We're starting our own fleet for the racing school and the club league: 5-inch FPV racing quadcopters, about 300 a year. We fly them, crash them and pay for every repair, so a broken arm has to be swappable trackside by one person in about ten minutes, without soldering. A bent motor shaft shouldn't scrap the motor either. A 50 N sideways knock on a motor shouldn't shift anything. Parts and our own labour should stay under 350 euros a craft.

It has to work with what's on our shelves. Packs are six-cell, 22.2 V, 1,100 mAh, 35 x 74 x 32 mm, 185 g, with XT60 plugs. Propellers are three-blade, 5.1 x 4.6 inch, with a 5 mm bore and a hub 6.5 mm high, held by M5 nuts. Each takes 0.2 N m at 31,000 rpm and pulls 15 N, and I want that 15 N from every rotor, in bursts of a few seconds. Boards have the 20 x 20 mm M3 pattern, and the cameras are the 14 mm nano type. All our pilots fly with the camera fixed at 55 degrees up, so keep that.

Ready to fly, it should weigh no more than 530 g and drop into a case pocket of 310 x 310 x 120 mm with pack and propellers on. It flies outdoors in dry weather, over grass and tarmac. Half the crashes end upside down, and the pilot must be able to flip it back with its own motors instead of walking out. No control aerial sticking out, please; those get chopped off every weekend. And nobody should be able to plug a lead into the wrong socket when they're repairing in a hurry.

The designer's answer:

**What the shelf and the crashes fix**

Four rotors at 15 N give 60 N. At my mass estimate of 493 g the craft weighs 4.8 N, so it hovers at about 1.2 N a rotor and 8,800 rpm. Full thrust is therefore a burst load, but it sizes the frame: 15 N upward at the end of each arm. The second load is the 50 N sideways knock. Crashes go beyond both, so what breaks must be cheap and come off alone.

**Where the rotors and the pack go**

The propellers sweep 129 mm. I set the motors 141 mm apart across and 147 mm along. That leaves about 12 mm between the discs across the craft, 18 mm along it, and about 3 mm between a disc and the camera hood. The case would allow 180 mm, but an arm's bending grows with the cube of its length. The swept area is 270 x 276 mm.

The pack could lie on top or underneath. On top, an upturned craft would land on it, and anything meant to prop the craft up would have to rise past its 32 mm. Underneath, it sits on a 2 mm rubber pad and leaves the top free. The price is that it takes every landing. A stone can pierce a lithium pack and set it alight, so a 3 mm skid tray of PA12 covers its underside and front end. The battery strap holds the tray, flush in a groove that leaves 2 mm of plastic above it, so the tray has to go back on with every fresh pack. It weighs 11 g and adds 2 mm to the height. Before release, drops onto stones have to show whether it is thick enough; 37 g and 12 mm are still free for a thicker one.

**Arms that come off singly**

A one-piece X frame has the fewest parts, but one broken arm scraps about 165 x 170 mm of plate. I use four separate arms, each about 100 mm long, clamped between two 2 mm plates.

One screw per arm makes the swap quick, but an arm on one screw can swing. Each root therefore bears on its neighbour at the centreline and on an upright key that stands in slots in both plates. A knock that swings an arm outward, toward its own end of the craft, presses the root on the key; one that swings it inward presses it on its neighbour. At 50 N the key sees about 50 x 75 / 12 = 310 N, or 8 MPa of shear over its two 10 x 2 mm tabs. The arm sees 32 MPa beside its screw hole. Phenolic laminate breaks at about 100 MPa in bending and 70 MPa in shear.

The arm's outline is not symmetric, but turned over it fits the other side, so one spare serves all four corners.

**Phenolic laminate, and what it costs in stiffness**

Carbon laminate is the stiff choice. It is dear as a consumable, and it screens radio. Phenolic laminate is cheap, routes cleanly and lets 2.4 GHz through, so the receiver can hide under the top plate with its ceramic aerial. The price aim and the hidden aerial decide for phenolic everywhere but in the bottom plate.

The arm is 5 mm thick and about 8 mm wide at its waist. At full thrust the stress beside the screw hole is 15 x 75 / 36.5 mm³ = 31 MPa. With a modulus of 7,000 MPa, a 70 mm lever and 9 mm mean width, the tip rises about 2.6 mm. That is soft for a racer.

The bottom plate would be worse off. The arm levers on the middle plate's edge and drives its root down into the bottom plate. I estimate that a phenolic one would reach its lasting strength at 14 to 19 N on one motor, which leaves no reserve at 15 N. So this plate is cut from glass-epoxy sheet, which is at least twice as strong in bending (2 x 14 = 28 N) and also lets radio through. That sheet is dearer, and the plate weighs about 2 g more.

**Direct drive at 31,000 rpm**

The propeller needs 0.2 N m. A 2207 stator wound for 1,900 rpm/V gives 0.005 N m/A, so it draws 40 A from a 45 A controller channel. At 31,000 rpm the back-EMF is 31,000 / 1,900 = 16.3 V, which leaves 5.9 V for pack sag and winding losses. Continuous torque is 0.1 N m at 20 A; hover needs about 0.016 N m. Diagonal rotors turn the same way, so the torques cancel.

Four motors can pull 160 A. The XT60 carries 60 A steadily and 180 A at peak, so full throttle is for bursts only.

**A motor that can be opened**

A complete bought motor would save work, but its spares depend on one maker's current type. I buy stators, magnets and bearings and make the base, bell, flux ring and shaft.

Thrust pulls the shaft up against a washer and end screw under the lower bearing, whose outer ring meets a shoulder in the base. A landing pushes the shaft's stepped collar down on the upper bearing and its shoulder. No glue line carries either load. The arm has a 6.5 mm hole under the motor, so the end screw comes out from below and the rotor lifts off with the stator still wired.

Each 0.39 g magnet pulls outward with about 50 N at full speed (0.00039 kg x 3,246² x 0.0121 m). The steel ring carries that at 14 x 50 / 2π / 6.8 mm² = 16 MPa. The 7075 bell spaces the magnets with a comb and clamps between propeller and collar. The shaft is hardened 420 stainless. Its 4 mm journal yields at about 5 N m, or 230 N sideways at the shaft's tip, 21.5 mm above the middle of the upper bearing.

**Camera, antenna and getting off its back**

The pod holds the camera at 55 degrees. Pod and antenna holder slide onto the posts, and a fin sits under the front top screws. All three, like the skid tray, are printed in PA12 powder: 300 a year does not pay for moulds, and snap catches and inclined seats need no supports.

The fin rises 39 mm above the top plate, with its tip ahead of the centre of mass. Set down level on its back, the craft leans on the fin and the rear rotors. The front blades then stand more than 30 mm off the ground, free to throw it over. If it lands nose-down, it can stay on the fin and the front rotors, and the rear ones have to throw it over.

**The stack sets the posts**

Speed controller, flight controller and video transmitter share four M3 screws, the first two boards in silicone grommets. The tallest socket ends 28.9 mm above the frame's underside. Posts of 20 mm put the top plate at 30 mm.

The flight controller's leads have eight, five, four and three ways, so none fits another's socket. Phase wires run along the arms under tape. The power plug is tied under the rear right arm, which takes a pull before the solder does.

**Making, building and mending**

Plates, arms and keys are routed from sheet. Slot corners are relieved because a round cutter leaves a radius. Motor parts are turned; bases and bells are then milled. Posts are sawn from hexagon bar.

The two plates go together over the keys with the lock screws a turn slack. The arms slide in from the sides, everything is tightened, and the posts follow. Then come motors, boards, pod and antenna, top plate and fin, pack and skid tray, and propellers. The pack is plugged in last.

To change an arm, take off the pack, cut the tape, undo three motor screws and the arm screw, slacken the lock screw and slide the arm out. The motor stays soldered. The rear right arm also has the plug's tie to cut.

**Check against the brief**

- Thrust of 15 N a rotor: the motor's torque suffices by calculation, at 40 A of 45 A. Its speed isn't shown: pack sag at 160 A and winding loss at 40 A must fit into 5.9 V together. Both resistances have to be measured, and a faster winding chosen if they take more; to be tested.
- Frame at full thrust: missed in stiffness. The bottom plate bears 28 N against 15 N by calculation with one motor pulling, but the arms are soft. With both motors of an end pulling, the roots press side by side and 28 N could drop to 14 N; I must work that out, and thicken the plate if it falls short. No full-throttle flying until a frame has stood a season's worth of 15 N pulls on all four arms at once; if it fails, or flies too softly to race, the same outlines get cut in carbon, at a higher price and with the receiver moved.
- 50 N knock: arm and key hold by calculation, but play at key, slot and screw lets the motor shift (0.03 + 0.03 + 0.05) x 75 / 12 = 0.7 mm if the clamp slips. Its grip is still to be calculated, and the play closed if it is too weak; whole frame to be tested.
- Mass: 493 g estimated, against 530 g; to be weighed.
- Case pocket: met, 270 x 276 x 108 mm in 310 x 310 x 120 mm.
- Pack, propellers, boards, camera and 55 degrees: met, with M5 shafts, 20 x 20 mm holes and a 14.4 mm camera seat.
- Arm swap: no soldering, met; ten minutes to be timed.
- Bent shaft: the rotor changes alone, without soldering; whether a bent journal still slides out of its bearings is to be tested. Bearings are bonded, so a worn one is a bench job, and a burnt stator needs soldering.
- Flip from its back: the front blades are clear if it rests tail-down, the rear ones if nose-down; to be tested on grass.
- No projecting control aerial: met; range to be tested.
- Wrong sockets: met.
- Dry weather: met with open boards, which would not stand rain.
- Landing on the pack: the skid tray covers its underside and front end; drops onto stones to be tested before release.
- 350 euros: not costed; parts and labour have to be added up before release. Phenolic sheet, one arm for four corners and untooled prints serve it.
- Also weak: the lens ends level with its hood, so a flat hit reaches the glass. The hood has to grow past it, as far as the picture allows.

design.py (build123d, millimetres) builds the pieces and their assembly, and ends with product, the parts list, where each made piece names the folder of its shop programs. Its other words: bodies: what moves as one, the first standing still; joins: how the copies of a body hold; joints: a tree, each at 0 in the pose drawn; flexible: thin and springy; cables: drawn only; order: each copy with the way it comes from, and how far; show: about six seconds of the product at work; in_place: wound, tied or threaded where it sits; yearly: how many are made in a year; spec: the ratings, loads, sizes and flows of such a product; drives: what moves each axis; tools: tool points with their payload; balances: it walks, flies, swims or balances. Part 1 of 2:

FILE: design.py
"""The nose points to -y and the craft's left side to +x. Heights of the frame count from the bottom plate's underside
those of a motor from the top of its arm."""
from math import atan2, cos, degrees, hypot, radians, sin, sqrt, tan

from build123d import *


# ---- Layout
MOTOR_X, MOTOR_Y = 70.5, 73.5
POST_X, POST_Y = 12.5, 26.5
STACK = 10  # half of the 20 x 20 board pattern
CORNERS = [(1, -1), (-1, -1), (-1, 1), (1, 1)]
ROTORS = ["front left rotor", "front right rotor", "rear right rotor", "rear left rotor"]
BLADE_ANGLES = [-15, 15, 44, 70]
SPOKE_ANGLES = [-61, -4, -26, -52]

PLATE_T, ARM_T = 2, 5
M3_CLEAR, ARM_HOLE_D = 3.2, 3.1
CSK_HEAD_D, CSK_HEAD_H, CSK_D = 6, 1.7, 5.8  # DIN 7991 M3 head; its countersink takes under two thirds of the plate
CSK_PROUD = CSK_HEAD_H - (CSK_D - 3) / 2  # well inside the grip pad's height
ARM_SCREW_L, LOCK_SCREW_L = 16, 10
ACCESS_D = 6  # lets the stack screws' heads through the bottom plate
NUT_HOLE_D, NUT_KNURL_D, NUT_SHANK_L, NUT_FLANGE_D, NUT_FLANGE_T = 4.2, 4.3, 1.8, 5.6, 1  # M3 press nut
POST_AF, POST_L, POST_THREAD = 4.5, 20, 7
LOCK_SCREW_Y, LOCK_Y = 24, 15.3
LOCK_W, LOCK_TAB, LOCK_PLAY, DOGBONE_R = 15, 10, 0.1, 0.6
ROOT_PLAY, ROOT_NOTCH_D = 0.03, 3.6  # a root bears on its neighbour and the lock, and the lock on its slots, before the lock screw is touched
MID_Z = PLATE_T + ARM_T
MID_TOP = MID_Z + PLATE_T
POST_Z = MID_TOP + NUT_FLANGE_T
TOP_Z = POST_Z + POST_L
TOP_TOP = TOP_Z + PLATE_T

# Outlines are corners (x, y, radius); a symmetric one is given by its left half, from the nose back.
NOSE_EDGE = [(0, -25.6, 16), (10.6, -31.1, 4.4), (17.3, -31.1, 4.4)]
TOP_EDGE = [*NOSE_EDGE, (15, 0, 200), (17.3, 31.1, 4.4), (8.3, 31.1, 4.4), (7.4, 23.8, 2.5)]
MID_EDGE = [(0, -29, 20), (11, -31.1, 4), (17.2, -31.1, 4.3), (17.2, -24, 8), (12.6, -11.5, 30),
            (12.6, 11.5, 30), (17.2, 24, 8), (17.2, 31.1, 4.3), (8.5, 31.1, 3), (6, 37.5, 3)]
BOTTOM_END = [(0, 33, 10), (6.5, 29.8, 3), (13, 32.2, 4.5), (18, 29, 4.5), (16, 21.5, 20), (15, 8.3, 2), (13.9, 6.6, 2)]
BOTTOM_EDGE = [*[(x, -y, r) for x, y, r in BOTTOM_END], (12.6, 0, 25), *BOTTOM_END[::-1]]
CENTRE_WINDOW = [(1.7, 1.3, 1), (10.2, 1.3, 1), (1.7, 9.8, 1)]
REAR_WINDOW = [(9, 14.2, 1), (12, 14.2, 1), (12.9, 20.4, 1), (7.8, 20.4, 1)]
TIE_X, TIE_W = 3.2, 2  # slots for cable ties
TOP_TIE_Y, TOP_TIE_L, MID_TIE_Y, MID_TIE_L, MID_TIE_R = 19, 5, 33, 3.8, 0.6

# ---- Arm: x runs from its screw to the motor; the motor's pad lies on the craft's diagonal
ARM_L = hypot(MOTOR_X - POST_X, MOTOR_Y - POST_Y)
ARM_ANGLE = degrees(atan2(MOTOR_Y - POST_Y, MOTOR_X - POST_X))
PAD_ANGLE = 45
MOTOR_PCD, SHAFT_RELIEF_D = 16, 6.5  # the 16 x 16 M3 motor face
MOTOR_SCREW_ANGLES = (-45, 45, 135)  # the fourth foot overhangs the arm
ARM_PAD = [(9.3, -12.7, 2.2), (11.7, -9.9, 2.2), (6.6, 0, 7), (11.7, 9.9, 2.2), (9.3, 12.7, 2.2), (-0.5, 6.4, 4), (-6.5, 10.4, 3.5)]
ARM_WAIST_IN = [(54, 3.5, 40), (15, 4.9, 100)]
ARM_WAIST_OUT = [(63.5, -3.2, 70)]
ROOT_Y = LOCK_Y + PLATE_T / 2 + ROOT_PLAY
ARM_ROOT = [(5, 28.6, 3), (ROOT_PLAY / 2, 28.6, 1), (ROOT_PLAY / 2, ROOT_Y, 0.5), (9.8, ROOT_Y, 1.5)]  # in the frame's axes

SLEEVE_D, SLEEVE_BORE, SLEEVE_LEAD_IN = 7.2, 5.4, 0.3  # the bore clears a post's corners by 0.1, at whatever angle its thread stops
RIB_D, RIB_W, RIB_AT = 5.05, 0.6, 1.5  # the corners bite into a thin rib near each end
CAMERA_TILT, HOOD_Y, HOOD_Z = 55, -47.2, 30.8
HOOD_D, HOOD_BORE, LENS_D, LENS_L = 16.4, 13.5, 13.2, 13.5  # the lens lies free in the hood and ends level with its rim
CAMERA_W, CAMERA_L, CAMERA_R, CAMERA_PLAY = 14, 7, 1, 0.2  # nano camera
CATCH_ROOT_T, CATCH_T, CATCH_W, CATCH_SLIT = 1.2, 0.9, 5, 0.8  # two tapered catches press on the camera's flanks and close behind it
CATCH_GRIP, CATCH_BARB, CATCH_RAMP, CATCH_GAP = 0.1, 0.5, 2.5, 0.15
POD_TOP = 23.5
POD_ROWS = [(POST_Z, (6.5, -43.2), (7.6, -42.6)), (16, (6.6, -47.4), (8.4, -46.2)), (21, (3.5, -50.8), (6, -48.8)), (POD_TOP, (3, -50.8), (5.6, -46))]  # height, chin, cheek
POD_FLANK, POD_SHOULDER, POD_BACK = (12.9, -36.3), (15.8, -27.5), [(9.3, -27), (8.3, -29.6), (6, -30.8)]
POD_COWL = [(7.6, -44, 22), (7.8, -44, 25), (6.1, -39.5, 29), (3, -37.8, 30.4), (6.2, -31, POD_TOP), (12.4, -35.8, POD_TOP)]  # facets from the hood down to the deck
FIN_T, FIN_FOOT_T, FIN_EDGE_R, FIN_ROOT_R = 5, 2.6, 1.2, 4.5
FIN_BOSS_D, FIN_BOSS_H, FIN_FOOT_R, FIN_SLOT_R = 7, 0.8, 0.5, 0.3
FIN_FOOT = [*NOSE_EDGE, (16.6, -19, 10), (7, -11, 14)]
FIN_SIDE = [(-28.2, 0, 0), (-19.6, 35, 16), (-12.4, 40.2, 1.3), (-12.4, 0, 0)]
FIN_SLOT_Y, FIN_SLOT_PITCH, FIN_SLOT_W, FIN_SLOT_Z, FIN_SLOT_TOPS = -20.3, 2.9, 1.8, 7.6, (23, 31, 34.5)
HOLDER_Z, BRIDGE_H = 22, 6.5
ANTENNA_TILT, ANTENNA_Y, ANTENNA_Z = 45, 35.2, 30.4  # on the antenna's axis, at the top of its lower cone
ANTENNA_D, ANTENNA_L, ANTENNA_CONE, ANTENNA_PLAY = 13.8, 11.5, 3.5, 0.2
COAX_D, COAX_HOLE_D, COAX_SLOT_W, COAX_SLOT_L = 1.4, 3, 1.8, 6.5  # the plug goes through the hole; the lead runs along the slot as the antenna snaps in
LOOP_W, LOOP_EDGE_R, LOOP_MOUTH_R, LOOP_LIP = 7.6, 1, 0.4, 0.25
LOOP_OUT = [(-0.5, 9, 3), (-8, 1, 2), (-8, -4, 1), (-4, -8.3, 3), (13.2, -8.3, 3.5), (13.2, 8.2, 3.5)]  # along and across the antenna
BRIDGE = [(0, 29, 2), (11.5, 24, 0), (13.5, 28.5, 0), (4, 34.5, 2)]

# ---- Motor: 2207, 1,900 rpm/V, 12 teeth and 14 magnets
FOOT_D, FOOT_H, WEB_R, SHOULDER_R = 5.2, 5, 7.5, 6.3
STATOR_D, STATOR_H, STATOR_Z, STATOR_BORE = 22, 7, 7.5, 11
TEETH, TOOTH_W, YOKE_D, SHOE_T, SHOE_ANGLE = 12, 1.6, 13.4, 0.85, 23
TURNS, TURN_W, COIL_END = 4, 0.75, 1.8
TUBE_TOP, TUBE_BORE = 15.5, 7.8
BEARING_D, BEARING_BORE, BEARING_W, SEAT_BOND, JOURNAL_PLAY = 9, 4, 4, 0.02, 0.006  # 684 ZZ
BEARING_SEAT_D = BEARING_D + SEAT_BOND  # the outer rings are bonded with retaining compound for 175 C: hot aluminium lets go of a press
JOURNAL_D = BEARING_BORE - JOURNAL_PLAY  # the shaft slides in, g5
BEARING_ZS = (2.3, TUBE_TOP - BEARING_W)
END_FLOAT = 0.1  # the end screw tightens on the shaft, never on the balls
SHAFT_END = BEARING_ZS[0] - END_FLOAT
BOND = 0.04  # glue line, on the diameter
BELL_D, RING_BORE, RING_Z, RING_TOP = 27.6, 26, 7.5, 16
MAGNETS, MAGNET_ANGLE, AIR_GAP = 14, 21, 0.3
RING_PRESS, COMB_L, NOTCH_ANGLE = 0.03, 3, 21.5  # the bell's spigot is pressed into the ring, and runs on as a comb whose notches space the magnets
PUTTY_T, PUTTY_ANGLE, PUTTY_H, PUTTY_Z = 0.5, 8, 1.6, 15.5
SPIGOT_Z, BELL_INSIDE_D, BELL_ROOF, BELL_EDGE, BELL_TOP, BELL_FLAT_D = STATOR_Z + STATOR_H, 24, 18.5, 19.3, 22, 14
COMB_Z = SPIGOT_Z - COMB_L
SPOKES, WINDOW_ANGLE, WINDOW_R, WINDOW_FILLET, SILL_Z, SILL_CHAMFER, SILL_ANGLE = 5, 42, 6.5, 1.6, 18.3, 0.8, 30
SILL_TOOL_R, SILL_TOOL_Z = BELL_D / 2 + 0.2, SILL_Z - SILL_CHAMFER - 0.2  # the point of the chamfer's cone
SEAT_D, SEAT_PRESS, COLLAR_D, COLLAR_Z, STEP_D = 5.2, 0.03, 7, 17, 5.4
PROP_SHAFT_D, PROP_PLAY, THREAD_Z, SHAFT_TOP = 5, 0.03, 26, 35  # M5 propeller shaft; pilot and crests clear the 5 mm bore
SHAFT_HOLE_D, SHAFT_HOLE_L, END_SCREW_D, END_THREAD_L = 2.5, 12, 2.5, 5
WASHER_T, LEAD_IN, EDGE_BREAK = 0.5, 0.3, 0.15
M3_TAP_DRILL, END_TAP_DRILL = 2.5, 2.05
WIRE_D, WIRE_PITCH, WIRE_Z, WIRE_START = 1.7, 1.9, 5, 11  # 20 AWG

# ---- Propeller: 5.1 x 4.6 inch, three blades, bought balanced
HUB_D, HUB_H, HUB_BORE, HUB_EDGE_R, HUB_WALL, HUB_DRAFT, POCKET_ANGLE = 14.4, 6.5, 5, 0.5, 1.5, 1, 80
BLADES, BLADE_CAMBER, TRAILING_EDGE, BLADE_ROOT_R = 3, 0.04, 0.25, 1.2
# Station, sweep and height of the mid-chord, chord, angle, thickness. From station 36 out the angles are those of the pitch
BLADE_ROWS = [(4, 0.2, 2.7, 8.4, 15, 2.6), (12, -0.3, 3.1, 13.4, 30, 2), (19, -0.8, 3.5, 15.4, 35, 1.6), (27, -1.1, 3.7, 14.7, 33, 1.35), (36, -1.6, 4.2, 11.9, 27, 1.1),
              (46, -1.6, 4.4, 9.3, 22, 0.85), (55, -1.3, 4.3, 7.6, 18, 0.65), (60, -0.9, 4.1, 6.7, 17, 0.55), (62.5, 0.2, 3.8, 4.6, 17, 0.45), (64.6, 1.8, 3.3, 1.4, 16, 0.3)]

# ---- Electronics and battery
BOARD_T, BOARD_HOLE_D, BOARD_R = 1.6, 4, 3
THIN_NUT_H, GROMMET_D, GROMMET_LIP = 1.8, 5.6, 2.3  # DIN 439 M3
GROMMET_H = BOARD_T + 2 * GROMMET_LIP
STACK_SCREW_L = 22  # ends 1.2 past the top nut and 1 under the top plate
ESC_W, ESC_L, FC_W, VTX_W, VTX_T = 31, 40, 28, 27, 1
ESC_Z = MID_TOP + THIN_NUT_H + GROMMET_LIP
FC_Z = ESC_Z + GROMMET_H
VTX_Z = MID_TOP + 2 * THIN_NUT_H + 2 * GROMMET_H
PAD_T, PHASE_PAD_X, PHASE_PAD_YS, POWER_PAD_X, POWER_PAD_Y = 0.3, 14.3, (3, 7, 11), 5.5, 18
PAD_Z = ESC_Z + BOARD_T + PAD_T
SOCKET_H, SOCKET_L, SIGNAL_D = 2.9, 4.3, 0.7  # JST SH, 1 mm pitch
FC_SOCKET_AT, VTX_SOCKET_X, CAMERA_SOCKET_Y, RX_SOCKET_Y = 10.7, -2.5, -3.9, 3.45  # all of the flight controller's sockets stand on its top
ESC_WAYS, VTX_WAYS, RX_WAYS, CAMERA_WAYS = 8, 5, 4, 3  # each lead has a pin count of its own, so none fits another's socket
UFL_X, UFL_Y = 4, 11.5
RX_W, RX_L, RX_T, RX_Y, RX_TAPE_T = 16, 9, 1, -19.5, 0.8
CAP_D, CAP_L, CAP_Y, CAP_PITCH, CAP_LEAD_D = 10, 16, 27.2, 5, 0.6
CAP_Z = MID_TOP + CAP_D / 2
PACK_W, PACK_L, PACK_H, GRIP_T, GRIP_W, GRIP_L = 35, 74, 32, 2, 13, 40
STRAP_W, STRAP_T, STRAP_BEVEL = 12, 1, 1.6
TRAY_T, TRAY_R, TRAY_PLAY = 3, 5, 0.5  # the strap lies flush in a groove across the skid tray's underside
TAPE_AT, TAPE_L, TAPE_W, TAPE_T = 26, 8, 9.6, 0.5
TIE_BAND_W, TIE_BAND_T, TIE_HEAD, TIE_HEAD_H = 2.5, 0.8, 4.5, 2.5
PLUG_T, PLUG_W, PLUG_L, PLUG_KEY, PLUG_PITCH, LEAD_D = 8.1, 15.6, 16, 2.2, 7.2, 4.5  # XT60, 12 AWG
# The plug is tied on edge under the rear right arm's tape, clear of pack and strap, with its mouth forward
PLUG_X, PLUG_MIDDLE = -POST_X - TAPE_AT * cos(radians(ARM_ANGLE)), POST_Y + TAPE_AT * sin(radians(ARM_ANGLE))
PLUG_Y, PLUG_Z = PLUG_MIDDLE - PLUG_L / 2, PLATE_T - TAPE_T - PLUG_W / 2
PLUG_TIE_SKEW = (90 - ARM_ANGLE) / 2  # its tie lies as much askew to the arm as to the plug
LEAD_X, LEAD_Z = 7.6, 19  # the leads pass inside the rear posts, above the capacitor's sides
DECK = TRAY_T + PACK_H + GRIP_T  # the bottom plate's height above the floor

UP = (Align.CENTER, Align.CENTER, Align.MIN)
DOWN = (Align.CENTER, Align.CENTER, Align.MAX)
FLIP = Rot(180, 0, 0)
POSTS = [(sx * POST_X, sy * POST_Y) for sx, sy in CORNERS]
STACK_HOLES = [(sx * STACK, sy * STACK) for sx, sy in CORNERS]
LOCK_SCREWS = [(0, -LOCK_SCREW_Y), (0, LOCK_SCREW_Y)]
LENS = Plane((0, HOOD_Y, HOOD_Z), x_dir=(1, 0, 0), z_dir=(0, -cos(radians(CAMERA_TILT)), sin(radians(CAMERA_TILT))))
MAST = Plane((0, ANTENNA_Y, ANTENNA_Z), x_dir=(1, 0, 0), z_dir=(0, cos(radians(ANTENNA_TILT)), sin(radians(ANTENNA_TILT))))


def turned(x, y, angle):
    a = radians(angle)
    return x * cos(a) - y * sin(a), x * sin(a) + y * cos(a)


def outline(corners):
    """A face from its corners (x, y, radius)."""
    with BuildSketch() as face:
        with BuildLine():
            FilletPolyline([c[:2] for c in corners], radius=[c[2] for c in corners], close=True)
        make_face()
    return face.sketch if face.face().normal_at().Z > 0 else Sketch([-face.face()])


def symmetric(half):
    return outline([*half, *[(-x, y, r) for x, y, r in reversed(half) if x]])


def sector(inner, outer, angle):
    """A piece of a ring, about +x."""
    with BuildSketch() as face:
        Circle(outer)
        Circle(inner, mode=Mode.SUBTRACT)
        Polygon((0, 0), turned(2 * outer, 0, -angle / 2), turned(2 * outer, 0, angle / 2), align=None, mode=Mode.INTERSECT)
    return face.sketch


def section(*points):
    """The half section (radius, z) of a round piece."""
    with BuildSketch(Plane.XZ) as face:
        Polygon(*points, align=None)
    return face.sketch


def on_pad(x, y):
    """A point of the motor's pad, in the arm's axes."""
    u, v = turned(x, y, PAD_ANGLE - ARM_ANGLE)
    return ARM_L + u, v


def on_arm(x, y):
    """A point of the frame, in the rear left arm's axes."""
    return turned(x - POST_X, y - POST_Y, -ARM_ANGLE)


MOTOR_HOLES = [on_pad(*turned(MOTOR_PCD / 2, 0, a)) for a in MOTOR_SCREW_ANGLES]


# ---------------------------------------------------------------- frame
def lock_slots():
    """Dog-boned slots for the tabs of the two locks."""
    w, t, back = LOCK_TAB + 2 * LOCK_PLAY, PLATE_T + 2 * ROOT_PLAY, DOGBONE_R * sqrt(2)
    with BuildSketch() as slots:
        with GridLocations(0, 2 * LOCK_Y, 1, 2):
            Rectangle(w, t)
            with GridLocations(w - back + 0.1, t - back + 0.1, 2, 2):
                Circle(DOGBONE_R)
    return slots.sketch


def centre_windows():
    with BuildSketch() as windows:
        for sx, sy in CORNERS:
            add(outline([(sx * x, sy * y, r) for x, y, r in CENTRE_WINDOW]))
    return windows.sketch


def make_arm():
    with BuildPart() as arm:
        with BuildSketch():
            add(outline([*ARM_WAIST_OUT, *[(*on_pad(x, y), r) for x, y, r in ARM_PAD], *ARM_WAIST_IN, *[(*on_arm(x, y), r) for x, y, r in ARM_ROOT]]))
            with Locations(on_arm(0, LOCK_SCREW_Y)):  # clears the lock screw
                Circle(ROOT_NOTCH_D / 2, mode=Mode.SUBTRACT)
        extrude(amount=ARM_T)
        Hole(ARM_HOLE_D / 2)
        with Locations(*MOTOR_HOLES):
            Hole(M3_CLEAR / 2)
        with Locations((ARM_L, 0)):
            Hole(SHAFT_RELIEF_D / 2)
    return arm.part


def make_bottom_plate():
    with BuildPart() as plate:
        with BuildSketch():
            add(symmetric(BOTTOM_EDGE))
            add(lock_slots(), mode=Mode.SUBTRACT)
        extrude(amount=PLATE_T)
        with Locations(*STACK_HOLES):
            Hole(ACCESS_D / 2)
        with Locations(*[Pos(x, y) * Rot(180, 0, 0) for x, y in POSTS + LOCK_SCREWS]):
            CounterSinkHole(M3_CLEAR / 2, CSK_D / 2, counter_sink_angle=90)
    return plate.part


def make_middle_plate():
    with BuildPart() as plate:
        with BuildSketch():
            add(symmetric(MID_EDGE))
            add(lock_slots(), mode=Mode.SUBTRACT)
            add(centre_windows(), mode=Mode.SUBTRACT)
            with Locations((-TIE_X, MID_TIE_Y), (TIE_X, MID_TIE_Y)):
                RectangleRounded(TIE_W, MID_TIE_L, MID_TIE_R, mode=Mode.SUBTRACT)
        extrude(amount=PLATE_T)
        with Locations(*STACK_HOLES):
            Hole(M3_CLEAR / 2)
        with Locations(*POSTS, *LOCK_SCREWS):
            Hole(NUT_HOLE_D / 2)
    return plate.part


def make_top_plate():
    with BuildPart() as plate:
        with BuildSketch():
            add(symmetric(TOP_EDGE))
            add(centre_windows(), mode=Mode.SUBTRACT)
            for side in (1, -1):
                add(outline([(side * x, y, r) for x, y, r in REAR_WINDOW]), mode=Mode.SUBTRACT)
            with Locations((-TIE_X, TOP_TIE_Y), (TIE_X, TOP_TIE_Y)):
                SlotOverall(TOP_TIE_L, TIE_W, rotation=90, mode=Mode.SUBTRACT)
        extrude(amount=PLATE_T)
        with Locations(*POSTS, *STACK_HOLES):
            Hole(M3_CLEAR / 2)
    return plate.part


def make_arm_lock():
    """A key that stands in both lower plates; two arm roots bear on its face."""
    waist, back = ARM_T - 2 * LOCK_PLAY, DOGBONE_R * sqrt(2)
    with BuildPart() as lock:
        with BuildSketch():
            RectangleRounded(LOCK_W, waist, 0.5)
            RectangleRounded(LOCK_TAB, MID_TOP - 4 * LOCK_PLAY, 0.5)
            with GridLocations(LOCK_TAB + back - 0.1, waist + back - 0.1, 2, 2):
                Circle(DOGBONE_R, mode=Mode.SUBTRACT)
        extrude(amount=PLATE_T)
    return lock.part


def hexagon(across_flats):
    """Flats toward +x and -x."""
    with BuildSketch() as face:
        RegularPolygon(across_flats / 2, 6, major_radius=False, rotation=30)
    return face.sketch


def make_post():
    with BuildPart() as post:
        with BuildSketch():
            RegularPolygon(POST_AF / 2, 6, major_radius=False)
        extrude(amount=POST_L)
        Hole(M3_TAP_DRILL / 2)
        with Locations(Rot(180, 0, 0), Pos(0, 0, POST_L)):
            Hole(3 / 2, POST_THREAD)
    return post.part


# ---------------------------------------------------------------- prints, each with its bed at z = 0
def pod_row(z, chin, cheek):
    with BuildSketch(Plane.XY.offset(z - POST_Z)) as row:
        with BuildLine():
            Polyline((0, chin[1]), chin, cheek)
            ThreePointArc(cheek, POD_FLANK, POD_SHOULDER)
            Line(POD_SHOULDER, POD_BACK[0])
            ThreePointArc(*POD_BACK)
            Line(POD_BACK[-1], (0, POD_BACK[-1][1]))
            mirror(about=Plane.YZ)
        make_face()
    return row.sketch


def sleeve_bore(height):
    r = SLEEVE_BORE / 2
    ribs = [point for z in (RIB_AT, height - RIB_AT) for point in ((r, z - RIB_W / 2), (RIB_D / 2, z), (r, z + RIB_W / 2))]
    with BuildPart() as bore:
        revolve(section((0, 0), (r + SLEEVE_LEAD_IN, 0), (r, 2 * SLEEVE_LEAD_IN), *ribs, (r, height), (0, height)), Axis.Z)
    return bore.part


def make_camera_pod():
    lens, posts, seat, height = Plane(Pos(0, 0, -POST_Z) * LENS.location), POSTS[:2], LENS_L, POD_TOP - POST_Z
    wall, flank, behind = CAMERA_W / 2 + CAMERA_PLAY, CAMERA_W / 2 - CATCH_GRIP, seat + CAMERA_L + CATCH_GAP
    with BuildPart() as pod:
        loft([pod_row(*row) for row in POD_ROWS], ruled=True)
        ConvexPolyhedron([(side * x, y, z - POST_Z) for x, y, z in POD_COWL for side in (1, -1)])
        with Locations(*posts):
            Cylinder(SLEEVE_D / 2, height, align=UP)
        with Locations(lens):
            Cylinder(HOOD_D / 2, seat - 2, align=DOWN)
            Cylinder(HOOD_BORE / 2, seat, align=DOWN, mode=Mode.SUBTRACT)
        with BuildSketch(lens.offset(-seat)):  # the camera goes in from behind
            RectangleRounded(2 * wall, 2 * wall, CAMERA_R + CAMERA_PLAY)
            Rectangle(2 * (wall + CATCH_ROOT_T + CATCH_SLIT), CATCH_W + 2 * CATCH_SLIT)
        extrude(amount=-2.5 * CAMERA_L, mode=Mode.SUBTRACT)
        with BuildSketch(Plane(lens.origin, x_dir=lens.x_dir, z_dir=lens.y_dir)):  # the catches end with their ramps, and have 1.4 to swing
            Polygon((wall, seat), (wall + CATCH_ROOT_T, seat), (flank + CATCH_T, behind), (flank + CATCH_T, behind + CATCH_RAMP), (wall, behind + CATCH_RAMP),
                    (CAMERA_W / 2 - CATCH_BARB, behind), (flank, behind), align=None)
            mirror(about=Plane.YZ)
        extrude(amount=CATCH_W / 2, both=True)
        with Locations(*posts):
            add(sleeve_bore(height), mode=Mode.SUBTRACT)
    return pod.part


def make_fin():
    with BuildPart() as fin:
        with BuildSketch(Plane.YZ):
            add(outline(FIN_SIDE))
        extrude(amount=FIN_T / 2, both=True)
        fillet([e for e in fin.edges() if abs(e.center().X) > 1 and e.center().Z > 1], FIN_EDGE_R)
        with Locations((0, FIN_SLOT_Y)):
            Box(4 * POST_X, 2 * POST_Y, FIN_FOOT_T, align=UP)
        fillet(fin.faces().filter_by(Plane.XY).filter_by_position(Axis.Z, FIN_FOOT_T, FIN_FOOT_T)[0].inner_wires()[0].edges(), FIN_ROOT_R)
        extrude(symmetric(FIN_FOOT), amount=2 * FIN_SIDE[2][1], mode=Mode.INTERSECT)
        fillet([e for e in fin.edges(Select.NEW) if min((e @ 0).Z, (e @ 1).Z) > 1], FIN_FOOT_R)
        with Locations(*[(x, y, FIN_FOOT_T) for x, y in POSTS[:2]]):
            Cone(FIN_BOSS_D / 2, FIN_BOSS_D / 2 - FIN_BOSS_H / 2, FIN_BOSS_H, align=UP)
        fillet(fin.edges().filter_by(GeomType.CIRCLE).filter_by_position(Axis.Z, FIN_FOOT_T + FIN_BOSS_H, FIN_FOOT_T + FIN_BOSS_H), FIN_BOSS_H)
        with Locations(*POSTS[:2]):
            Hole(M3_CLEAR / 2)
        with BuildSketch(Plane.YZ):
            for k, top in enumerate(FIN_SLOT_TOPS):
                with Locations((FIN_SLOT_Y + k * FIN_SLOT_PITCH, (FIN_SLOT_Z + top) / 2)):
                    RectangleRounded(FIN_SLOT_W, top - FIN_SLOT_Z, FIN_SLOT_W / 3)
        extrude(amount=FIN_T, both=True, mode=Mode.SUBTRACT)
        fillet(fin.edges(Select.NEW), FIN_SLOT_R)
    return fin.part


def make_antenna_holder():
    mast, posts, lip = Plane(Pos(0, 0, -HOLDER_Z) * MAST.location), POSTS[2:], ANTENNA_D / 2 - LOOP_LIP
    side, floor, roof = Plane(mast.origin, x_dir=mast.z_dir, z_dir=(1, 0, 0)), -ANTENNA_CONE - 0.5, ANTENNA_L + ANTENNA_PLAY
    window = outline([(0, lip, 2), (floor, 2, 1), (floor, -2, 1), (0, -lip, 2), (roof, -lip, 1.5), (roof, lip, 1.5)])
    with BuildPart() as bridge:
        extrude(symmetric(BRIDGE), amount=BRIDGE_H)
        extrude(side * window, amount=POST_X, both=True, mode=Mode.SUBTRACT)
    with BuildPart() as holder:
        with BuildSketch(side):
            add(outline(LOOP_OUT))
            add(window, mode=Mode.SUBTRACT)
        extrude(amount=LOOP_W / 2, both=True)
        fillet([e for face in holder.faces().filter_by(Plane.YZ) for e in face.outer_wire().edges()], LOOP_EDGE_R)
        fillet([e for face in holder.faces().filter_by(Plane.YZ) for e in face.inner_wires()[0].edges()], LOOP_MOUTH_R)
        split(bisect_by=Plane.XY)
        add(bridge.part)
        with Locations(*posts):
            Cylinder(SLEEVE_D / 2, BRIDGE_H, align=UP)
        with Locations(mast.offset(1)):  # the antenna snaps in from the right, over the lips of this seat, which runs out past both its cones
            Cylinder(ANTENNA_D / 2, ANTENNA_L - 2, align=UP, mode=Mode.SUBTRACT)
        with BuildSketch(mast):
            Circle(COAX_HOLE_D / 2)
            SlotCenterPoint((-COAX_SLOT_L / 2, 0), (0, 0), COAX_SLOT_W)
        extrude(amount=-1.5 * ANTENNA_L, mode=Mode.SUBTRACT)
        with Locations(*posts):
            add(sleeve_bore(BRIDGE_H), mode=Mode.SUBTRACT)
    return holder.part


def make_skid_tray():
    """Under the pack and before its front end; the strap holds it."""
    front, side = -PACK_L / 2 - TRAY_PLAY, PACK_W / 2
    with BuildPart() as tray:
        with BuildSketch(Plane.YZ):
            add(outline([(front - TRAY_T, 0, TRAY_R), (PACK_L / 2, 0, 2), (PACK_L / 2, TRAY_T, 0), (front, TRAY_T, TRAY_R - TRAY_T),
                         (front, TRAY_T + PACK_H, 1), (front - TRAY_T, TRAY_T + PACK_H, 1)]))
        extrude(amount=side, both=True)
        with BuildSketch(Plane.XZ):  # the strap's groove, bevelled at its ends as the strap bends
            Polygon(*both_sides([(side + 1, -1), (side + 1, STRAP_T + STRAP_BEVEL + 1), (side - STRAP_BEVEL, STRAP_T)]), align=None)
        extrude(amount=STRAP_W / 2 + 0.2, both=True, mode=Mode.SUBTRACT)
    return tray.part


# ---------------------------------------------------------------- motor
def motor_feet():
    """Four round feet, joined by hollow webs."""
    foot, r = MOTOR_PCD / 2 / sqrt(2), FOOT_D / 2
    x, y = foot + r * sqrt(1 - (foot / (r + WEB_R)) ** 2), foot * WEB_R / (r + WEB_R)
    with BuildSketch() as feet:
        with BuildLine():
            for a in range(0, 360, 90):
                RadiusArc(turned(x, -y, a), turned(x, y, a), WEB_R)
                ThreePointArc(turned(x, y, a), turned(MOTOR_PCD / 2 + r, 0, a + 45), turned(y, x, a))
        make_face()
    return feet.sketch


def make_motor_base():
    seat, bore, tube, c = BEARING_SEAT_D / 2, TUBE_BORE / 2, (STATOR_BORE - BOND) / 2, LEAD_IN
    low, high = BEARING_ZS[0] + BEARING_W, BEARING_ZS[1]
    with BuildPart() as base:
        extrude(motor_feet(), amount=FOOT_H, dir=(0, 0, 1))
        revolve(section((0, FOOT_H), (SHOULDER_R, FOOT_H), (SHOULDER_R, STATOR_Z), (tube, STATOR_Z), (tube, TUBE_TOP - c), (tube - c, TUBE_TOP), (0, TUBE_TOP)), Axis.Z)
        revolve(section((0, 0), (seat + c, 0), (seat, c), (seat, low), (bore, low), (bore, high), (seat, high), (seat, TUBE_TOP - c), (seat + c, TUBE_TOP), (0, TUBE_TOP)), Axis.Z, mode=Mode.SUBTRACT)
        with PolarLocations(MOTOR_PCD / 2, 4, start_angle=45):
            Hole(3 / 2)  # M3
    return base.part


def bell_window():
    with BuildSketch() as window:
        add(sector(WINDOW_R, BELL_D / 2 + 4, WINDOW_ANGLE))
        fillet(window.vertices(), WINDOW_FILLET)
    return window.sketch


def sill_chamfer():
    """What a 90 degree chamfer mill takes off a window's sill."""
    r, z, h = SILL_TOOL_R, SILL_TOOL_Z, 3
    with BuildPart() as cut:
        with BuildSketch(Plane.XZ.rotated((0, 0, -SILL_ANGLE / 2))):
            Polygon((r, z), (r + h, z + h), (r - h, z + h), align=None)
        revolve(axis=Axis.Z, revolution_arc=SILL_ANGLE)
        for side in (1, -1):
            with Locations(Rot(0, 0, side * SILL_ANGLE / 2) * Pos(r, 0, z)):
                Cone(0, h, h, arc_size=180, rotation=(0, 0, 90 - 90 * side), align=None)
    return cut.part


def make_bell():
    r, spigot, hole, inside, c = BELL_D / 2, (RING_BORE + RING_PRESS) / 2, SEAT_D / 2, BELL_INSIDE_D / 2, LEAD_IN
    with BuildPart() as bell:
        revolve(section((hole, BELL_TOP), (BELL_FLAT_D / 2, BELL_TOP), (r, BELL_EDGE), (r, RING_TOP + EDGE_BREAK), (r - EDGE_BREAK, RING_TOP), (spigot, RING_TOP), (spigot, COMB_Z + c), (spigot - c, COMB_Z),
                        (inside, COMB_Z), (inside, BELL_ROOF), (hole + c, BELL_ROOF), (hole, BELL_ROOF + c)), Axis.Z)
        with BuildSketch(Plane.XY.offset(COMB_Z)):
            with PolarLocations(0, MAGNETS):
                add(sector(inside - 1, r, NOTCH_ANGLE))
        extrude(amount=COMB_L, mode=Mode.SUBTRACT)
        with BuildSketch(Plane.XY.offset(SILL_Z)):
            with PolarLocations(0, SPOKES, start_angle=180 / SPOKES):
                add(bell_window())
        extrude(amount=BELL_TOP, mode=Mode.SUBTRACT)
        with PolarLocations(0, SPOKES, start_angle=180 / SPOKES):
            add(sill_chamfer(), mode=Mode.SUBTRACT)
    return bell.part


def make_flux_ring():
    r, bore, c = BELL_D / 2, RING_BORE / 2, EDGE_BREAK
    with BuildPart() as ring:
        revolve(section((bore, RING_Z), (r - c, RING_Z), (r, RING_Z + c), (r, RING_TOP - c), (r - c, RING_TOP), (bore + c, RING_TOP), (bore, RING_TOP - c)), Axis.Z)
    return ring.part


def make_shaft():
    journal, seat, prop, c, end = JOURNAL_D / 2, (SEAT_D + SEAT_PRESS) / 2, (PROP_SHAFT_D - PROP_PLAY) / 2, LEAD_IN, SHAFT_END
    with BuildPart() as shaft:
        revolve(section((0, end), (journal - c / 2, end), (journal, end + c), (journal, TUBE_TOP), (STEP_D / 2, TUBE_TOP), (STEP_D / 2, COLLAR_Z - 0.8), (COLLAR_D / 2, COLLAR_Z),
                        (COLLAR_D / 2, BELL_ROOF), (seat, BELL_ROOF), (seat, BELL_TOP - 0.6), (prop, BELL_TOP - 0.1), (prop, SHAFT_TOP - 0.5), (prop - 0.5, SHAFT_TOP), (0, SHAFT_TOP)), Axis.Z)
        with Locations((0, 0, SHAFT_TOP)):
            Hole(SHAFT_HOLE_D / 2, SHAFT_HOLE_L)
        with Locations(Pos(0, 0, end) * Rot(180, 0, 0)):
            Hole(END_SCREW_D / 2, END_THREAD_L)
            Hole(END_TAP_DRILL / 2, END_THREAD_L + 2)
    return shaft.part


def make_stator_core():
    r = STATOR_D / 2
    with BuildPart() as core:
        with BuildSketch(Plane.XY.offset(STATOR_Z)):
            Circle(YOKE_D / 2)
            with PolarLocations(0, TEETH):
                Rectangle(r - SHOE_T / 2, TOOTH_W, align=(Align.MIN, Align.CENTER))
                add(sector(r - SHOE_T, r, SHOE_ANGLE))
            Circle(STATOR_BORE / 2, mode=Mode.SUBTRACT)
        extrude(amount=STATOR_H)
    return core.part


def make_stator_winding():
    first, middle = YOKE_D / 2 + 0.05, STATOR_Z + STATOR_H / 2
    with BuildPart() as coil:
        for k in range(TURNS):
            x = first + k * TURN_W
            with BuildSketch(Plane.YZ.offset(x)):
                with Locations((0, middle)):
                    RectangleRounded(2 * x * tan(radians(180 / TEETH)) - 0.2, STATOR_H + 2 * COIL_END - 0.5 * (k in (0, TURNS - 1)), 1.4)
                    Rectangle(TOOTH_W, STATOR_H, mode=Mode.SUBTRACT)
            extrude(amount=TURN_W)
    with BuildPart() as winding:
        with PolarLocations(0, TEETH):
            add(coil.part)
        under = STATOR_Z - COIL_END
        revolve(section((first + 0.9, under - 0.3), (first + 2.1, under - 0.3), (first + 2.1, under + 0.6), (first + 0.9, under + 0.6)), Axis.Z)  # the links between the coils
        with BuildSketch(Plane.YZ.offset(-WIRE_START)):  # three phase ends
            with Locations(*[(k * WIRE_PITCH, WIRE_Z) for k in (-1, 0, 1)]):
                Circle(WIRE_D / 2)
        extrude(amount=3)
    return winding.part


def make_magnet():
    with BuildPart() as magnet:
        extrude(sector(STATOR_D / 2 + AIR_GAP, (RING_BORE - BOND) / 2, MAGNET_ANGLE), amount=STATOR_H)
    return magnet.part


def make_balancing_putty():
    """A dab inside the bell's rim. The balancing machine gives each rotor's place and amount"""
    with BuildPart() as putty:
        with BuildSketch(Plane.XY.offset(PUTTY_Z)):
            add(sector(BELL_INSIDE_D / 2 - PUTTY_T, BELL_INSIDE_D / 2, PUTTY_ANGLE))
        extrude(amount=PUTTY_H)
    return putty.part


def ring_of(bore, outside, height, seat=None):
    """A plain ring; the edges of its seat's diameter are broken."""
    with BuildPart() as ring:
        Cylinder(outside / 2, height, align=UP)
        Hole(bore / 2)
        if seat:
            chamfer([e for e in ring.edges().filter_by(GeomType.CIRCLE) if abs(2 * e.radius - seat) < 0.01], EDGE_BREAK)
    return ring.part


def make_bearing_inner():
    return ring_of(BEARING_BORE, 5.6, BEARING_W, seat=BEARING_BORE)


def make_bearing_outer():
    # Balls, cage and shields are one with this ring
    return ring_of(5.9, BEARING_D, BEARING_W, seat=BEARING_D)


# ---------------------------------------------------------------- propeller
def blade_section(row):
    """A cambered aerofoil of the four-digit series: round nose toward -y, thickest at three tenths of the chord, thin trailing edge."""
    station, y, z, chord, angle, thickness = row

    def point(share, side):
        fullness = 2.969 * sqrt(share) - 1.26 * share - 3.516 * share ** 2 + 2.843 * share ** 3 - 1.036 * share ** 4
        half = (fullness * (thickness - 0.3 * TRAILING_EDGE) + share * TRAILING_EDGE) / 2
        along, rise = turned((share - 0.5) * chord, 4 * BLADE_CAMBER * chord * share * (1 - share) + side * half, -angle)
        return y + along, z + rise

    steps = range(-8, 9)
    with BuildSketch(Plane.YZ.offset(station)) as foil:
        with BuildLine():
            skin = Spline([point((k / 8) ** 2, 1 if k > 0 else -1) for k in steps])
            Line(skin @ 0, skin @ 1)
        make_face()
    return foil.sketch


def hub_pocket():
    # Three of these keep the hub's walls even
    depth, arc = HUB_H - HUB_WALL, CenterArc((0, 0), (HUB_BORE + HUB_D) / 4, -POCKET_ANGLE / 2, POCKET_ANGLE)
    with BuildPart() as pocket:
        for z in (0, depth):
            with BuildSketch(Plane.XY.offset(z)):
                SlotArc(arc, (HUB_D - HUB_BORE) / 2 - 2 * HUB_WALL - 2 * z * tan(radians(HUB_DRAFT)))
        loft()
    return pocket.part


def make_propeller_cw():
    with BuildPart() as blade:
        loft([blade_section(row) for row in BLADE_ROWS])
    with BuildPart() as propeller:
        with Locations((0, 0, HUB_H)):  # overlong until the roots are blended into it
            Cylinder(HUB_D / 2, 1.5 * HUB_H, align=DOWN, rotation=(0, 0, 180 / BLADES))
        fillet(propeller.edges().sort_by(Axis.Z)[-1], HUB_EDGE_R)
        with PolarLocations(0, BLADES):
            add(blade.part)
        fillet([e for e in propeller.edges(Select.NEW) if e.length > HUB_H], BLADE_ROOT_R)
        Cylinder(HUB_D / 2 + HUB_EDGE_R, HUB_H, align=DOWN, mode=Mode.SUBTRACT)
        with PolarLocations(0, BLADES, start_angle=180 / BLADES):
            add(hub_pocket(), mode=Mode.SUBTRACT)
        Hole(HUB_BORE / 2)
    return propeller.part


def make_propeller_ccw():
    with BuildPart() as propeller:
        add(mirror(make_propeller_cw(), about=Plane.XZ, mode=Mode.PRIVATE))
    return propeller.part


# ---------------------------------------------------------------- electronics
def board_face(w, l):
    """A board with the 20 x 20 pattern, holed for M3 grommets."""
    with BuildSketch() as face:
        RectangleRounded(w, l, BOARD_R)
        with Locations(*STACK_HOLES):
            Circle(BOARD_HOLE_D / 2, mode=Mode.SUBTRACT)
    return face.sketch


def make_flight_controller():
    with BuildPart() as board:
        extrude(board_face(FC_W, FC_W), amount=BOARD_T)
    return board.part


def socket(ways):
    """A JST SH socket whose mouth lies at the origin and faces -y."""
    with BuildPart() as shell:
        Box(ways + 2, SOCKET_L, SOCKET_H, align=(Align.CENTER, Align.MIN, Align.MIN))
        with Locations((0, 0, SOCKET_H / 2)):
            Box(ways + 0.6, 1, SOCKET_H - 1.2, mode=Mode.SUBTRACT)
    return shell.part


def make_speed_controller():
    with BuildPart() as esc:
        extrude(board_face(ESC_W, ESC_L), amount=BOARD_T)
        with Locations((0, 0, BOARD_T)):
            with Locations(*[(sx * PHASE_PAD_X, sy * y) for sx, sy in CORNERS for y in PHASE_PAD_YS]):
                Box(2.4, 3, PAD_T, align=UP)
            with Locations((-POWER_PAD_X, POWER_PAD_Y), (POWER_PAD_X, POWER_PAD_Y)):
                Box(8, 4, PAD_T, align=UP)
            with GridLocations(7.6, 4, 2, 6), Locations((0, 1)):  # high-side transistors
                Box(3.3, 3.3, 0.9, align=UP)
            with GridLocations(0, 2.2, 1, 11):  # ceramic capacitors
                Box(3.2, 1.6, 1.3, align=UP)
            with GridLocations(19, 6.4, 2, 2):  # gate drivers
                Box(4, 4, 0.9, align=UP)
            with Locations((0, -ESC_L / 2)):
                add(socket(ESC_WAYS))
        with GridLocations(7.6, 4, 2, 6):  # low-side transistors
            Box(3.3, 3.3, 0.9, align=DOWN)
        with GridLocations(21, 6.4, 2, 2):  # one processor a motor
            Box(4, 4, 0.9, align=DOWN)
        with Locations((0, POWER_PAD_Y - 2)):  # current shunt
            Box(6.4, 3.2, 0.8, align=DOWN)
    return esc.part


def make_video_transmitter():
    with BuildPart() as vtx:
        with BuildSketch():
            RectangleRounded(VTX_W, VTX_W, BOARD_R)
            with Locations(*STACK_HOLES):
                Circle(M3_CLEAR / 2, mode=Mode.SUBTRACT)
        extrude(amount=VTX_T)
        with Locations((0, 0, VTX_T)):
            Box(22, 12, 2, align=UP)  # shield can
            with Locations((UFL_X, UFL_Y)):
                Cylinder(1.2, 2.2, align=UP)
            with Locations(Pos(VTX_SOCKET_X, VTX_W / 2) * Rot(0, 0, 180)):
                add(socket(VTX_WAYS))
    return vtx.part


def make_receiver():
    """It hangs from its pad of foam tape, at z = 0."""
    with BuildPart() as rx:
        Box(RX_W - 2, RX_L - 1, RX_TAPE_T, align=DOWN)
        with Locations((0, 0, -RX_TAPE_T)):
            Box(RX_W, RX_L, RX_T, align=DOWN)
        with Locations((0, 0, -RX_TAPE_T - RX_T)):
            Box(4, 4, 0.9, align=DOWN)
            with Locations((5.5, 0)):
                Box(3, 3, 3.5, align=DOWN)  # ceramic antenna
            with Locations(Pos(-RX_W / 2, 0) * Rot(0, 0, 90) * Rot(180, 0, 0)):
                add(socket(RX_WAYS))
    return rx.part


def make_camera():
    """Along its axis, from the front of its body."""
    with BuildPart() as camera:
        Box(CAMERA_W, CAMERA_W, CAMERA_L, align=DOWN)
        fillet(camera.edges().filter_by(Axis.Z), CAMERA_R)
        Cylinder(LENS_D / 2, LENS_L, align=UP)
        chamfer(camera.edges().sort_by(Axis.Z)[-1], 0.5)
        with Locations((0, 0, LENS_L)):
            Cone(3.5, 5.5, 1, align=DOWN, mode=Mode.SUBTRACT)
        with Locations((0, 0, LENS_L - 6)):
            Sphere(5.8)
        with Locations((0, 4, -CAMERA_L)):
            Box(5, 4, 2, align=DOWN)  # socket
    return camera.part


def make_antenna():
    r, lip = ANTENNA_D / 2, ANTENNA_D / 2 - LOOP_LIP
    with BuildPart() as antenna:
        revolve(section((0, -ANTENNA_CONE), (1.8, -ANTENNA_CONE), (lip - 0.5, 0), (r, 1.7), (r, ANTENNA_L - 1.7), (lip - 1.5, ANTENNA_L), (0, ANTENNA_L)), Axis.Z)
    return antenna.part


def make_capacitor():
    with BuildPart() as cap:
        Cylinder(CAP_D / 2, CAP_L, align=UP)
        fillet(cap.edges().filter_by(GeomType.CIRCLE), 0.6)
        with Locations((0, CAP_Z - PAD_Z - CAP_LEAD_D / 2)), GridLocations(CAP_PITCH, 0, 2, 1):
            Cylinder(CAP_LEAD_D / 2, CAP_Y - POWER_PAD_Y + 1, align=DOWN)
    return cap.part


def make_grommet():
    r, neck, top = GROMMET_D / 2, BOARD_HOLE_D / 2, GROMMET_LIP + BOARD_T
    with BuildPart() as grommet:
        revolve(section((1.55, 0), (r - 0.5, 0), (r, 0.5), (r, GROMMET_LIP), (neck, GROMMET_LIP), (neck, top), (r, top), (r, GROMMET_H - 0.5), (r - 0.5, GROMMET_H), (1.55, GROMMET_H)), Axis.Z)
    return grommet.part


def make_battery():
    with BuildPart() as pack:
        Box(PACK_W, PACK_L, PACK_H, align=DOWN)
        fillet(pack.edges(), 3)
        with Locations((-PACK_W / 2, -24, -6)):  # JST XH balance plug, tucked to the side
            Box(4, 17, 7.5, align=(Align.MAX, Align.CENTER, Align.CENTER))
    return pack.part


def make_grip_pad():
    with BuildPart() as pad:
        with BuildSketch():
            RectangleRounded(GRIP_W, GRIP_L, 2)
            Rectangle(2 * STACK + ACCESS_D, 2 * STACK - ACCESS_D - 1)
        extrude(amount=-GRIP_T)
    return pad.part


def both_sides(half):
    return [*half, *[(-x, z) for x, z in reversed(half)]]


def band(points, thickness, width):
    """A closed band round the points (x, z), along y."""
    with BuildPart() as loop:
        with BuildSketch(Plane.XZ) as face:
            inside = Polygon(*points, align=None)
            offset(amount=thickness)
            add(inside, mode=Mode.SUBTRACT)
        extrude(amount=width / 2, both=True)
    return loop.part


def make_battery_strap():
    side, low, middle, waist = PACK_W / 2, STRAP_T - DECK, -GRIP_T - PACK_H / 2, BOTTOM_END[-1][0]
    half = [(side - STRAP_BEVEL, low), (side, low + STRAP_BEVEL), (side, -GRIP_T - STRAP_BEVEL), (waist, PLATE_T)]
    with BuildPart() as strap:
        add(band(both_sides(half), STRAP_T, STRAP_W))
        with Locations((side + STRAP_T, 0, middle)):
            Box(STRAP_T, STRAP_W, PACK_H / 2, align=(Align.MIN, Align.CENTER, Align.CENTER))  # hook-and-loop tail
        with Locations((side, 0, middle + PACK_H / 4)):
            Box(2.5, STRAP_W + 4, 5, align=(Align.MIN, Align.CENTER, Align.MIN))  # buckle
    return strap.part


def plug_face(wall):
    """The keyed section of an XT60 plug: plus lies at its square end, minus at the bevelled one."""
    t, w = PLUG_T / 2 - wall, PLUG_W / 2 - wall
    return outline([(-t, -w, 0.4), (t, -w, 0.4), (t, w - PLUG_KEY, 0.4), (t - PLUG_KEY, w, 0.4), (PLUG_KEY - t, w, 0.4), (-t, w - PLUG_KEY, 0.4)])

def make_power_plug():
    with BuildPart() as plug:
        extrude(plug_face(0), amount=PLUG_L)
        extrude(plug_face(0.7), amount=PLUG_L / 2, mode=Mode.SUBTRACT)
        with Locations((0, 0, 1)), GridLocations(0, PLUG_PITCH, 1, 2):
            Cylinder(3.5 / 2, PLUG_L / 2, align=UP)
    return plug.part


def make_battery_socket():
    with BuildPart() as plug:
        extrude(plug_face(0), amount=-PLUG_L / 2)
        extrude(plug_face(0.75), amount=PLUG_L / 2 - 0.2)
        with GridLocations(0, PLUG_PITCH, 1, 2):
            Cylinder(3.5 / 2, PLUG_L / 2, align=UP, mode=Mode.SUBTRACT)
    return plug.part


def taped_arm():
    """Half the section of an arm with its three wires, from the arm's underside."""
    return [(TAPE_W / 2, 0), (TAPE_W / 2, ARM_T), (WIRE_PITCH + WIRE_D / 2, ARM_T + WIRE_D + 0.1)]


def make_wire_tape():
    return band(both_sides(taped_arm()), TAPE_T, TAPE_L)


def cable_tie(half):
    """A tie drawn round the half section (x, z), with its head under the lowest side."""
    with BuildPart() as tie:
        add(band(both_sides(half), TIE_BAND_T, TIE_BAND_W))
        with Locations((0, 0, half[0][1] - TIE_BAND_T)):
            Box(TIE_HEAD, TIE_HEAD, TIE_HEAD_H, align=DOWN)
    return tie.part


def make_cable_tie():
    """Through the middle plate and round the capacitor alone; about the capacitor's axis."""
    r, x = CAP_D / 2, TIE_X - 0.5
    return cable_tie([(x, MID_Z - CAP_Z), (x, -r), *[turned(r / cos(radians(15)), 0, a) for a in range(-15, 90, 30)]])


def make_plug_tie():
    """Round the taped arm and the power plug; from the arm's underside."""
    askew = lambda x: x / cos(radians(PLUG_TIE_SKEW)) + TIE_BAND_W / 2 * tan(radians(PLUG_TIE_SKEW))
    (arm, _), _, (wires, top) = taped_arm()
    low = -TAPE_T - PLUG_W
    return cable_tie([(askew(PLUG_T / 2 - PLUG_KEY), low), (askew(PLUG_T / 2), low + PLUG_KEY), (askew(arm + TAPE_T), -TAPE_T), (askew(arm + TAPE_T), ARM_T + TAPE_T), (askew(wires + TAPE_T), top + TAPE_T)])


# ---------------------------------------------------------------- fasteners
def screw(kind, d, length, head_d, head_h, key):
    r, tip = d / 2, 0.1 * d
    top = 0 if kind == "countersunk" else head_h
    with BuildPart() as bolt:
        with BuildSketch(Plane.XZ):
            with BuildLine():
                Polyline((r, top - head_h), (r, tip - length), (r - tip, -length), (0, -length), (0, top))
                if kind == "countersunk":
                    Polyline((0, 0), (head_d / 2, 0), (head_d / 2, head_d / 2 - r - head_h), (r, -head_h))
                elif kind == "cap":
                    Polyline((0, top), (head_d / 2 - tip, top), (head_d / 2, top - tip), (head_d / 2, 0), (r, 0))
                else:
                    Line((0, top), (0.62 * key, top))
                    RadiusArc((0.62 * key, top), (head_d / 2, 0.15 * head_h), 0.55 * head_d)
                    Polyline((head_d / 2, 0.15 * head_h), (head_d / 2, 0), (r, 0))
            make_face()
        revolve(axis=Axis.Z)
        extrude(hexagon(key).moved(Pos(0, 0, top)), amount=-0.6 * head_h, mode=Mode.SUBTRACT)
    return bolt.part


def make_thin_nut():
    with BuildPart() as nut:
        extrude(hexagon(5.5), amount=THIN_NUT_H)
        Hole(3 / 2)
    return nut.part


def make_press_nut():
    with BuildPart() as nut:
        Cylinder(NUT_FLANGE_D / 2, NUT_FLANGE_T, align=UP)
        Cylinder(NUT_KNURL_D / 2, NUT_SHANK_L, align=DOWN)
        chamfer(nut.edges().sort_by(Axis.Z)[0], 0.2)
        Hole(3 / 2)
    return nut.part


def make_propeller_nut():
    r, top = (PROP_SHAFT_D - PROP_PLAY) / 2, SHAFT_TOP - BELL_TOP - HUB_H
    with BuildPart() as nut:
        extrude(hexagon(8), amount=5)
        revolve(section((0, 0), (5, 0), (5, 4.4), (4, 5), (0, 5)), Axis.Z, mode=Mode.INTERSECT)
        revolve(section((0, 0), (5.9, 0), (5.9, 0.7), (3.9, 1.6), (3.9, top), (0, top)), Axis.Z)
        fillet(nut.edges().sort_by(Axis.Z)[-1], 0.8)  # the crown is rolled over the nylon ring
        with Locations((0, 0, top)):
            Hole(3, 0.2)
        Hole(r)
    return nut.part


# ---------------------------------------------------------------- places
FRAME = Pos(0, 0, DECK)
REAR_LEFT_ARM = Pos(POST_X, POST_Y, PLATE_T) * Rot(0, 0, ARM_ANGLE)
ARMS = [FRAME * turn * REAR_LEFT_ARM for turn in (Pos(0, 0, MID_TOP) * FLIP, Rot(0, 0, 180), Pos(0, 0, MID_TOP) * Rot(0, 180, 0), Location())]
AXES = [FRAME * Pos(sx * MOTOR_X, sy * MOTOR_Y, MID_Z) for sx, sy in CORNERS]
STATORS = [axis * Rot(0, 0, degrees(atan2(sy, sx))) for axis, (sx, sy) in zip(AXES, CORNERS)]
BELLS = [axis * Rot(0, 0, angle) for axis, angle in zip(AXES, SPOKE_ANGLES)]
HUBS = [axis * Pos(0, 0, BELL_TOP) * Rot(0, 0, angle) for axis, angle in zip(AXES, BLADE_ANGLES)]
PLUG = FRAME * Pos(PLUG_X, PLUG_Y, PLUG_Z) * Rot(-90, 0, 0)


def off_arm(u, v, z, corner=(1, 1)):
    """A point along that corner's arm, in the frame's axes."""
    x, y = turned(u, v, ARM_ANGLE)
    return corner[0] * (POST_X + x), corner[1] * (POST_Y + y), z


if __name__ == "__main__":
    arm, lock, post, press_nut = make_arm(), make_arm_lock(), make_post(), make_press_nut()
    base, core, winding = make_motor_base(), make_stator_core(), make_stator_winding()
    bell, flux_ring, shaft, putty = make_bell(), make_flux_ring(), make_shaft(), make_balancing_putty()
    magnet, reversed_magnet = make_magnet(), make_magnet()
    inner, outer, washer = make_bearing_inner(), make_bearing_outer(), ring_of(2.7, 5, WASHER_T)
    cw, ccw, propeller_nut = make_propeller_cw(), make_propeller_ccw(), make_propeller_nut()
    thin_nut, grommet, tape = make_thin_nut(), make_grommet(), make_wire_tape()
    arm_screw, lock_screw = (screw("countersunk", 3, length, CSK_HEAD_D, CSK_HEAD_H, 2) for length in (ARM_SCREW_L, LOCK_SCREW_L))
    short_screw, fin_screw = (screw("button", 3, length, 5.7, 1.65, 2) for length in (8, 10))
    stack_screw, end_screw = screw("cap", 3, STACK_SCREW_L, 5.5, 3, 2.5), screw("button", 2.5, 4, 4.7, 1.4, 1.5)
    assembly = Compound(children=[
        FRAME * make_bottom_plate(),  # Bottom plate-1
        FRAME * Pos(0, 0, MID_Z) * make_middle_plate(),  # Middle plate-1
        FRAME * Pos(0, 0, TOP_Z) * make_top_plate(),  # Top plate-1
        *[place * arm for place in ARMS],  # Arm
        *[FRAME * Pos(0, y + PLATE_T / 2, MID_TOP / 2) * Rot(90, 0, 0) * lock for y in (-LOCK_Y, LOCK_Y)],  # Arm lock
        *[FRAME * Pos(x, y, MID_TOP) * press_nut for x, y in POSTS + LOCK_SCREWS],  # Press nut
        *[FRAME * Pos(x, y, POST_Z) * Rot(0, 0, 30) * post for x, y in POSTS],  # Post
        *[FRAME * Pos(x, y, -CSK_PROUD) * FLIP * arm_screw for x, y in POSTS],  # Arm screw
        *[FRAME * Pos(x, y, -CSK_PROUD) * FLIP * lock_screw for x, y in LOCK_SCREWS],  # Lock screw
        *[FRAME * Pos(x, y, TOP_TOP + FIN_FOOT_T + FIN_BOSS_H) * fin_screw for x, y in POSTS[:2]],  # Fin screw
        *[FRAME * Pos(x, y, TOP_TOP) * short_screw for x, y in POSTS[2:]],  # Top screw
        FRAME * Pos(0, 0, POST_Z) * make_camera_pod(),  # Camera pod-1
        FRAME * Pos(0, 0, TOP_TOP) * make_fin(),  # Fin-1
        FRAME * Pos(0, 0, HOLDER_Z) * make_antenna_holder(),  # Antenna holder-1
        *[place * base for place in STATORS],  # Motor base
        *[place * core for place in STATORS],  # Stator core
        *[place * winding for place in STATORS],  # Stator winding
        *[place * Pos(0, 0, z) * outer for place in AXES for z in BEARING_ZS],  # Bearing outer ring
        *[place * Pos(0, 0, z) * inner for place in AXES for z in BEARING_ZS],  # Bearing inner ring
        *[place * shaft for place in BELLS],  # Shaft
        *[place * bell for place in BELLS],  # Bell
        *[place * flux_ring for place in BELLS],  # Flux ring
        *[place * Rot(0, 0, k * 360 / MAGNETS) * Pos(0, 0, STATOR_Z) * magnet for place in BELLS for k in range(0, MAGNETS, 2)],  # Magnet
        *[place * Rot(0, 0, k * 360 / MAGNETS) * Pos(0, 0, STATOR_Z) * reversed_magnet for place in BELLS for k in range(1, MAGNETS, 2)],  # Reversed magnet
        *[place * putty for place in BELLS],  # Balancing putty
        *[place * Pos(0, 0, SHAFT_END - WASHER_T) * washer for place in AXES],  # Shaft washer
        *[place * Pos(0, 0, SHAFT_END - WASHER_T) * FLIP * end_screw for place in AXES],  # Shaft screw
        *[FRAME * Pos(off_arm(u, v, PLATE_T, corner)) * FLIP * short_screw for corner in CORNERS for u, v in MOTOR_HOLES],  # Motor screw
        *[place * ccw for place in HUBS[0::2]],  # Propeller CCW
        *[place * cw for place in HUBS[1::2]],  # Propeller CW
        *[place * Pos(0, 0, HUB_H) * propeller_nut for place in HUBS],  # Propeller nut
        *[FRAME * Pos(x, y, MID_Z) * FLIP * stack_screw for x, y in STACK_HOLES],  # Stack screw
        *[FRAME * Pos(x, y, z) * thin_nut for z in (MID_TOP, VTX_Z - THIN_NUT_H, VTX_Z + VTX_T) for x, y in STACK_HOLES],  # Stack nut
        *[FRAME * Pos(x, y, z - GROMMET_LIP) * grommet for z in (ESC_Z, FC_Z) for x, y in STACK_HOLES],  # Grommet
        FRAME * Pos(0, 0, ESC_Z) * make_speed_controller(),  # Speed controller-1
        FRAME * Pos(0, 0, FC_Z) * make_flight_controller(),  # Flight controller-1
        FRAME * Pos(0, 0, VTX_Z) * make_video_transmitter(),  # Video transmitter-1
        FRAME * Pos(0, RX_Y, TOP_Z) * make_receiver(),  # Receiver-1
        FRAME * LENS.offset(-LENS_L).location * make_camera(),  # Camera-1
        FRAME * MAST.location * make_antenna(),  # Antenna-1
        FRAME * Pos(0, CAP_Y, CAP_Z) * Rot(-90, 0, 0) * make_capacitor(),  # Capacitor-1
        FRAME * Pos(0, MID_TIE_Y, CAP_Z) * make_cable_tie(),  # Cable tie-1
        *[FRAME * Pos(off_arm(TAPE_AT, 0, PLATE_T, (sx, sy))) * Rot(0, 0, 90 + sx * sy * ARM_ANGLE) * tape for sx, sy in CORNERS],  # Wire tape
        FRAME * make_grip_pad(),  # Grip pad-1
        FRAME * Pos(0, 0, -GRIP_T) * make_battery(),  # Battery-1
        FRAME * Pos(0, 0, -DECK) * make_skid_tray(),  # Skid tray-1
        FRAME * make_battery_strap(),  # Battery strap-1
        PLUG * make_power_plug(),  # Power plug-1
        FRAME * Pos(PLUG_X, PLUG_MIDDLE, PLATE_T) * Rot(0, 0, PLUG_TIE_SKEW) * make_plug_tie(),  # Plug tie-1
        PLUG * make_battery_socket(),  # Battery socket-1
    ])


# ---------------------------------------------------------------- cables
def cable(d, finish, *stations):
    """Stations are (point in the frame's axes, direction)."""
    return {"d": d, "finish": finish, "through": [["frame", list(Vector(p) + (0, 0, DECK)), list(way)] for p, way in stations]}
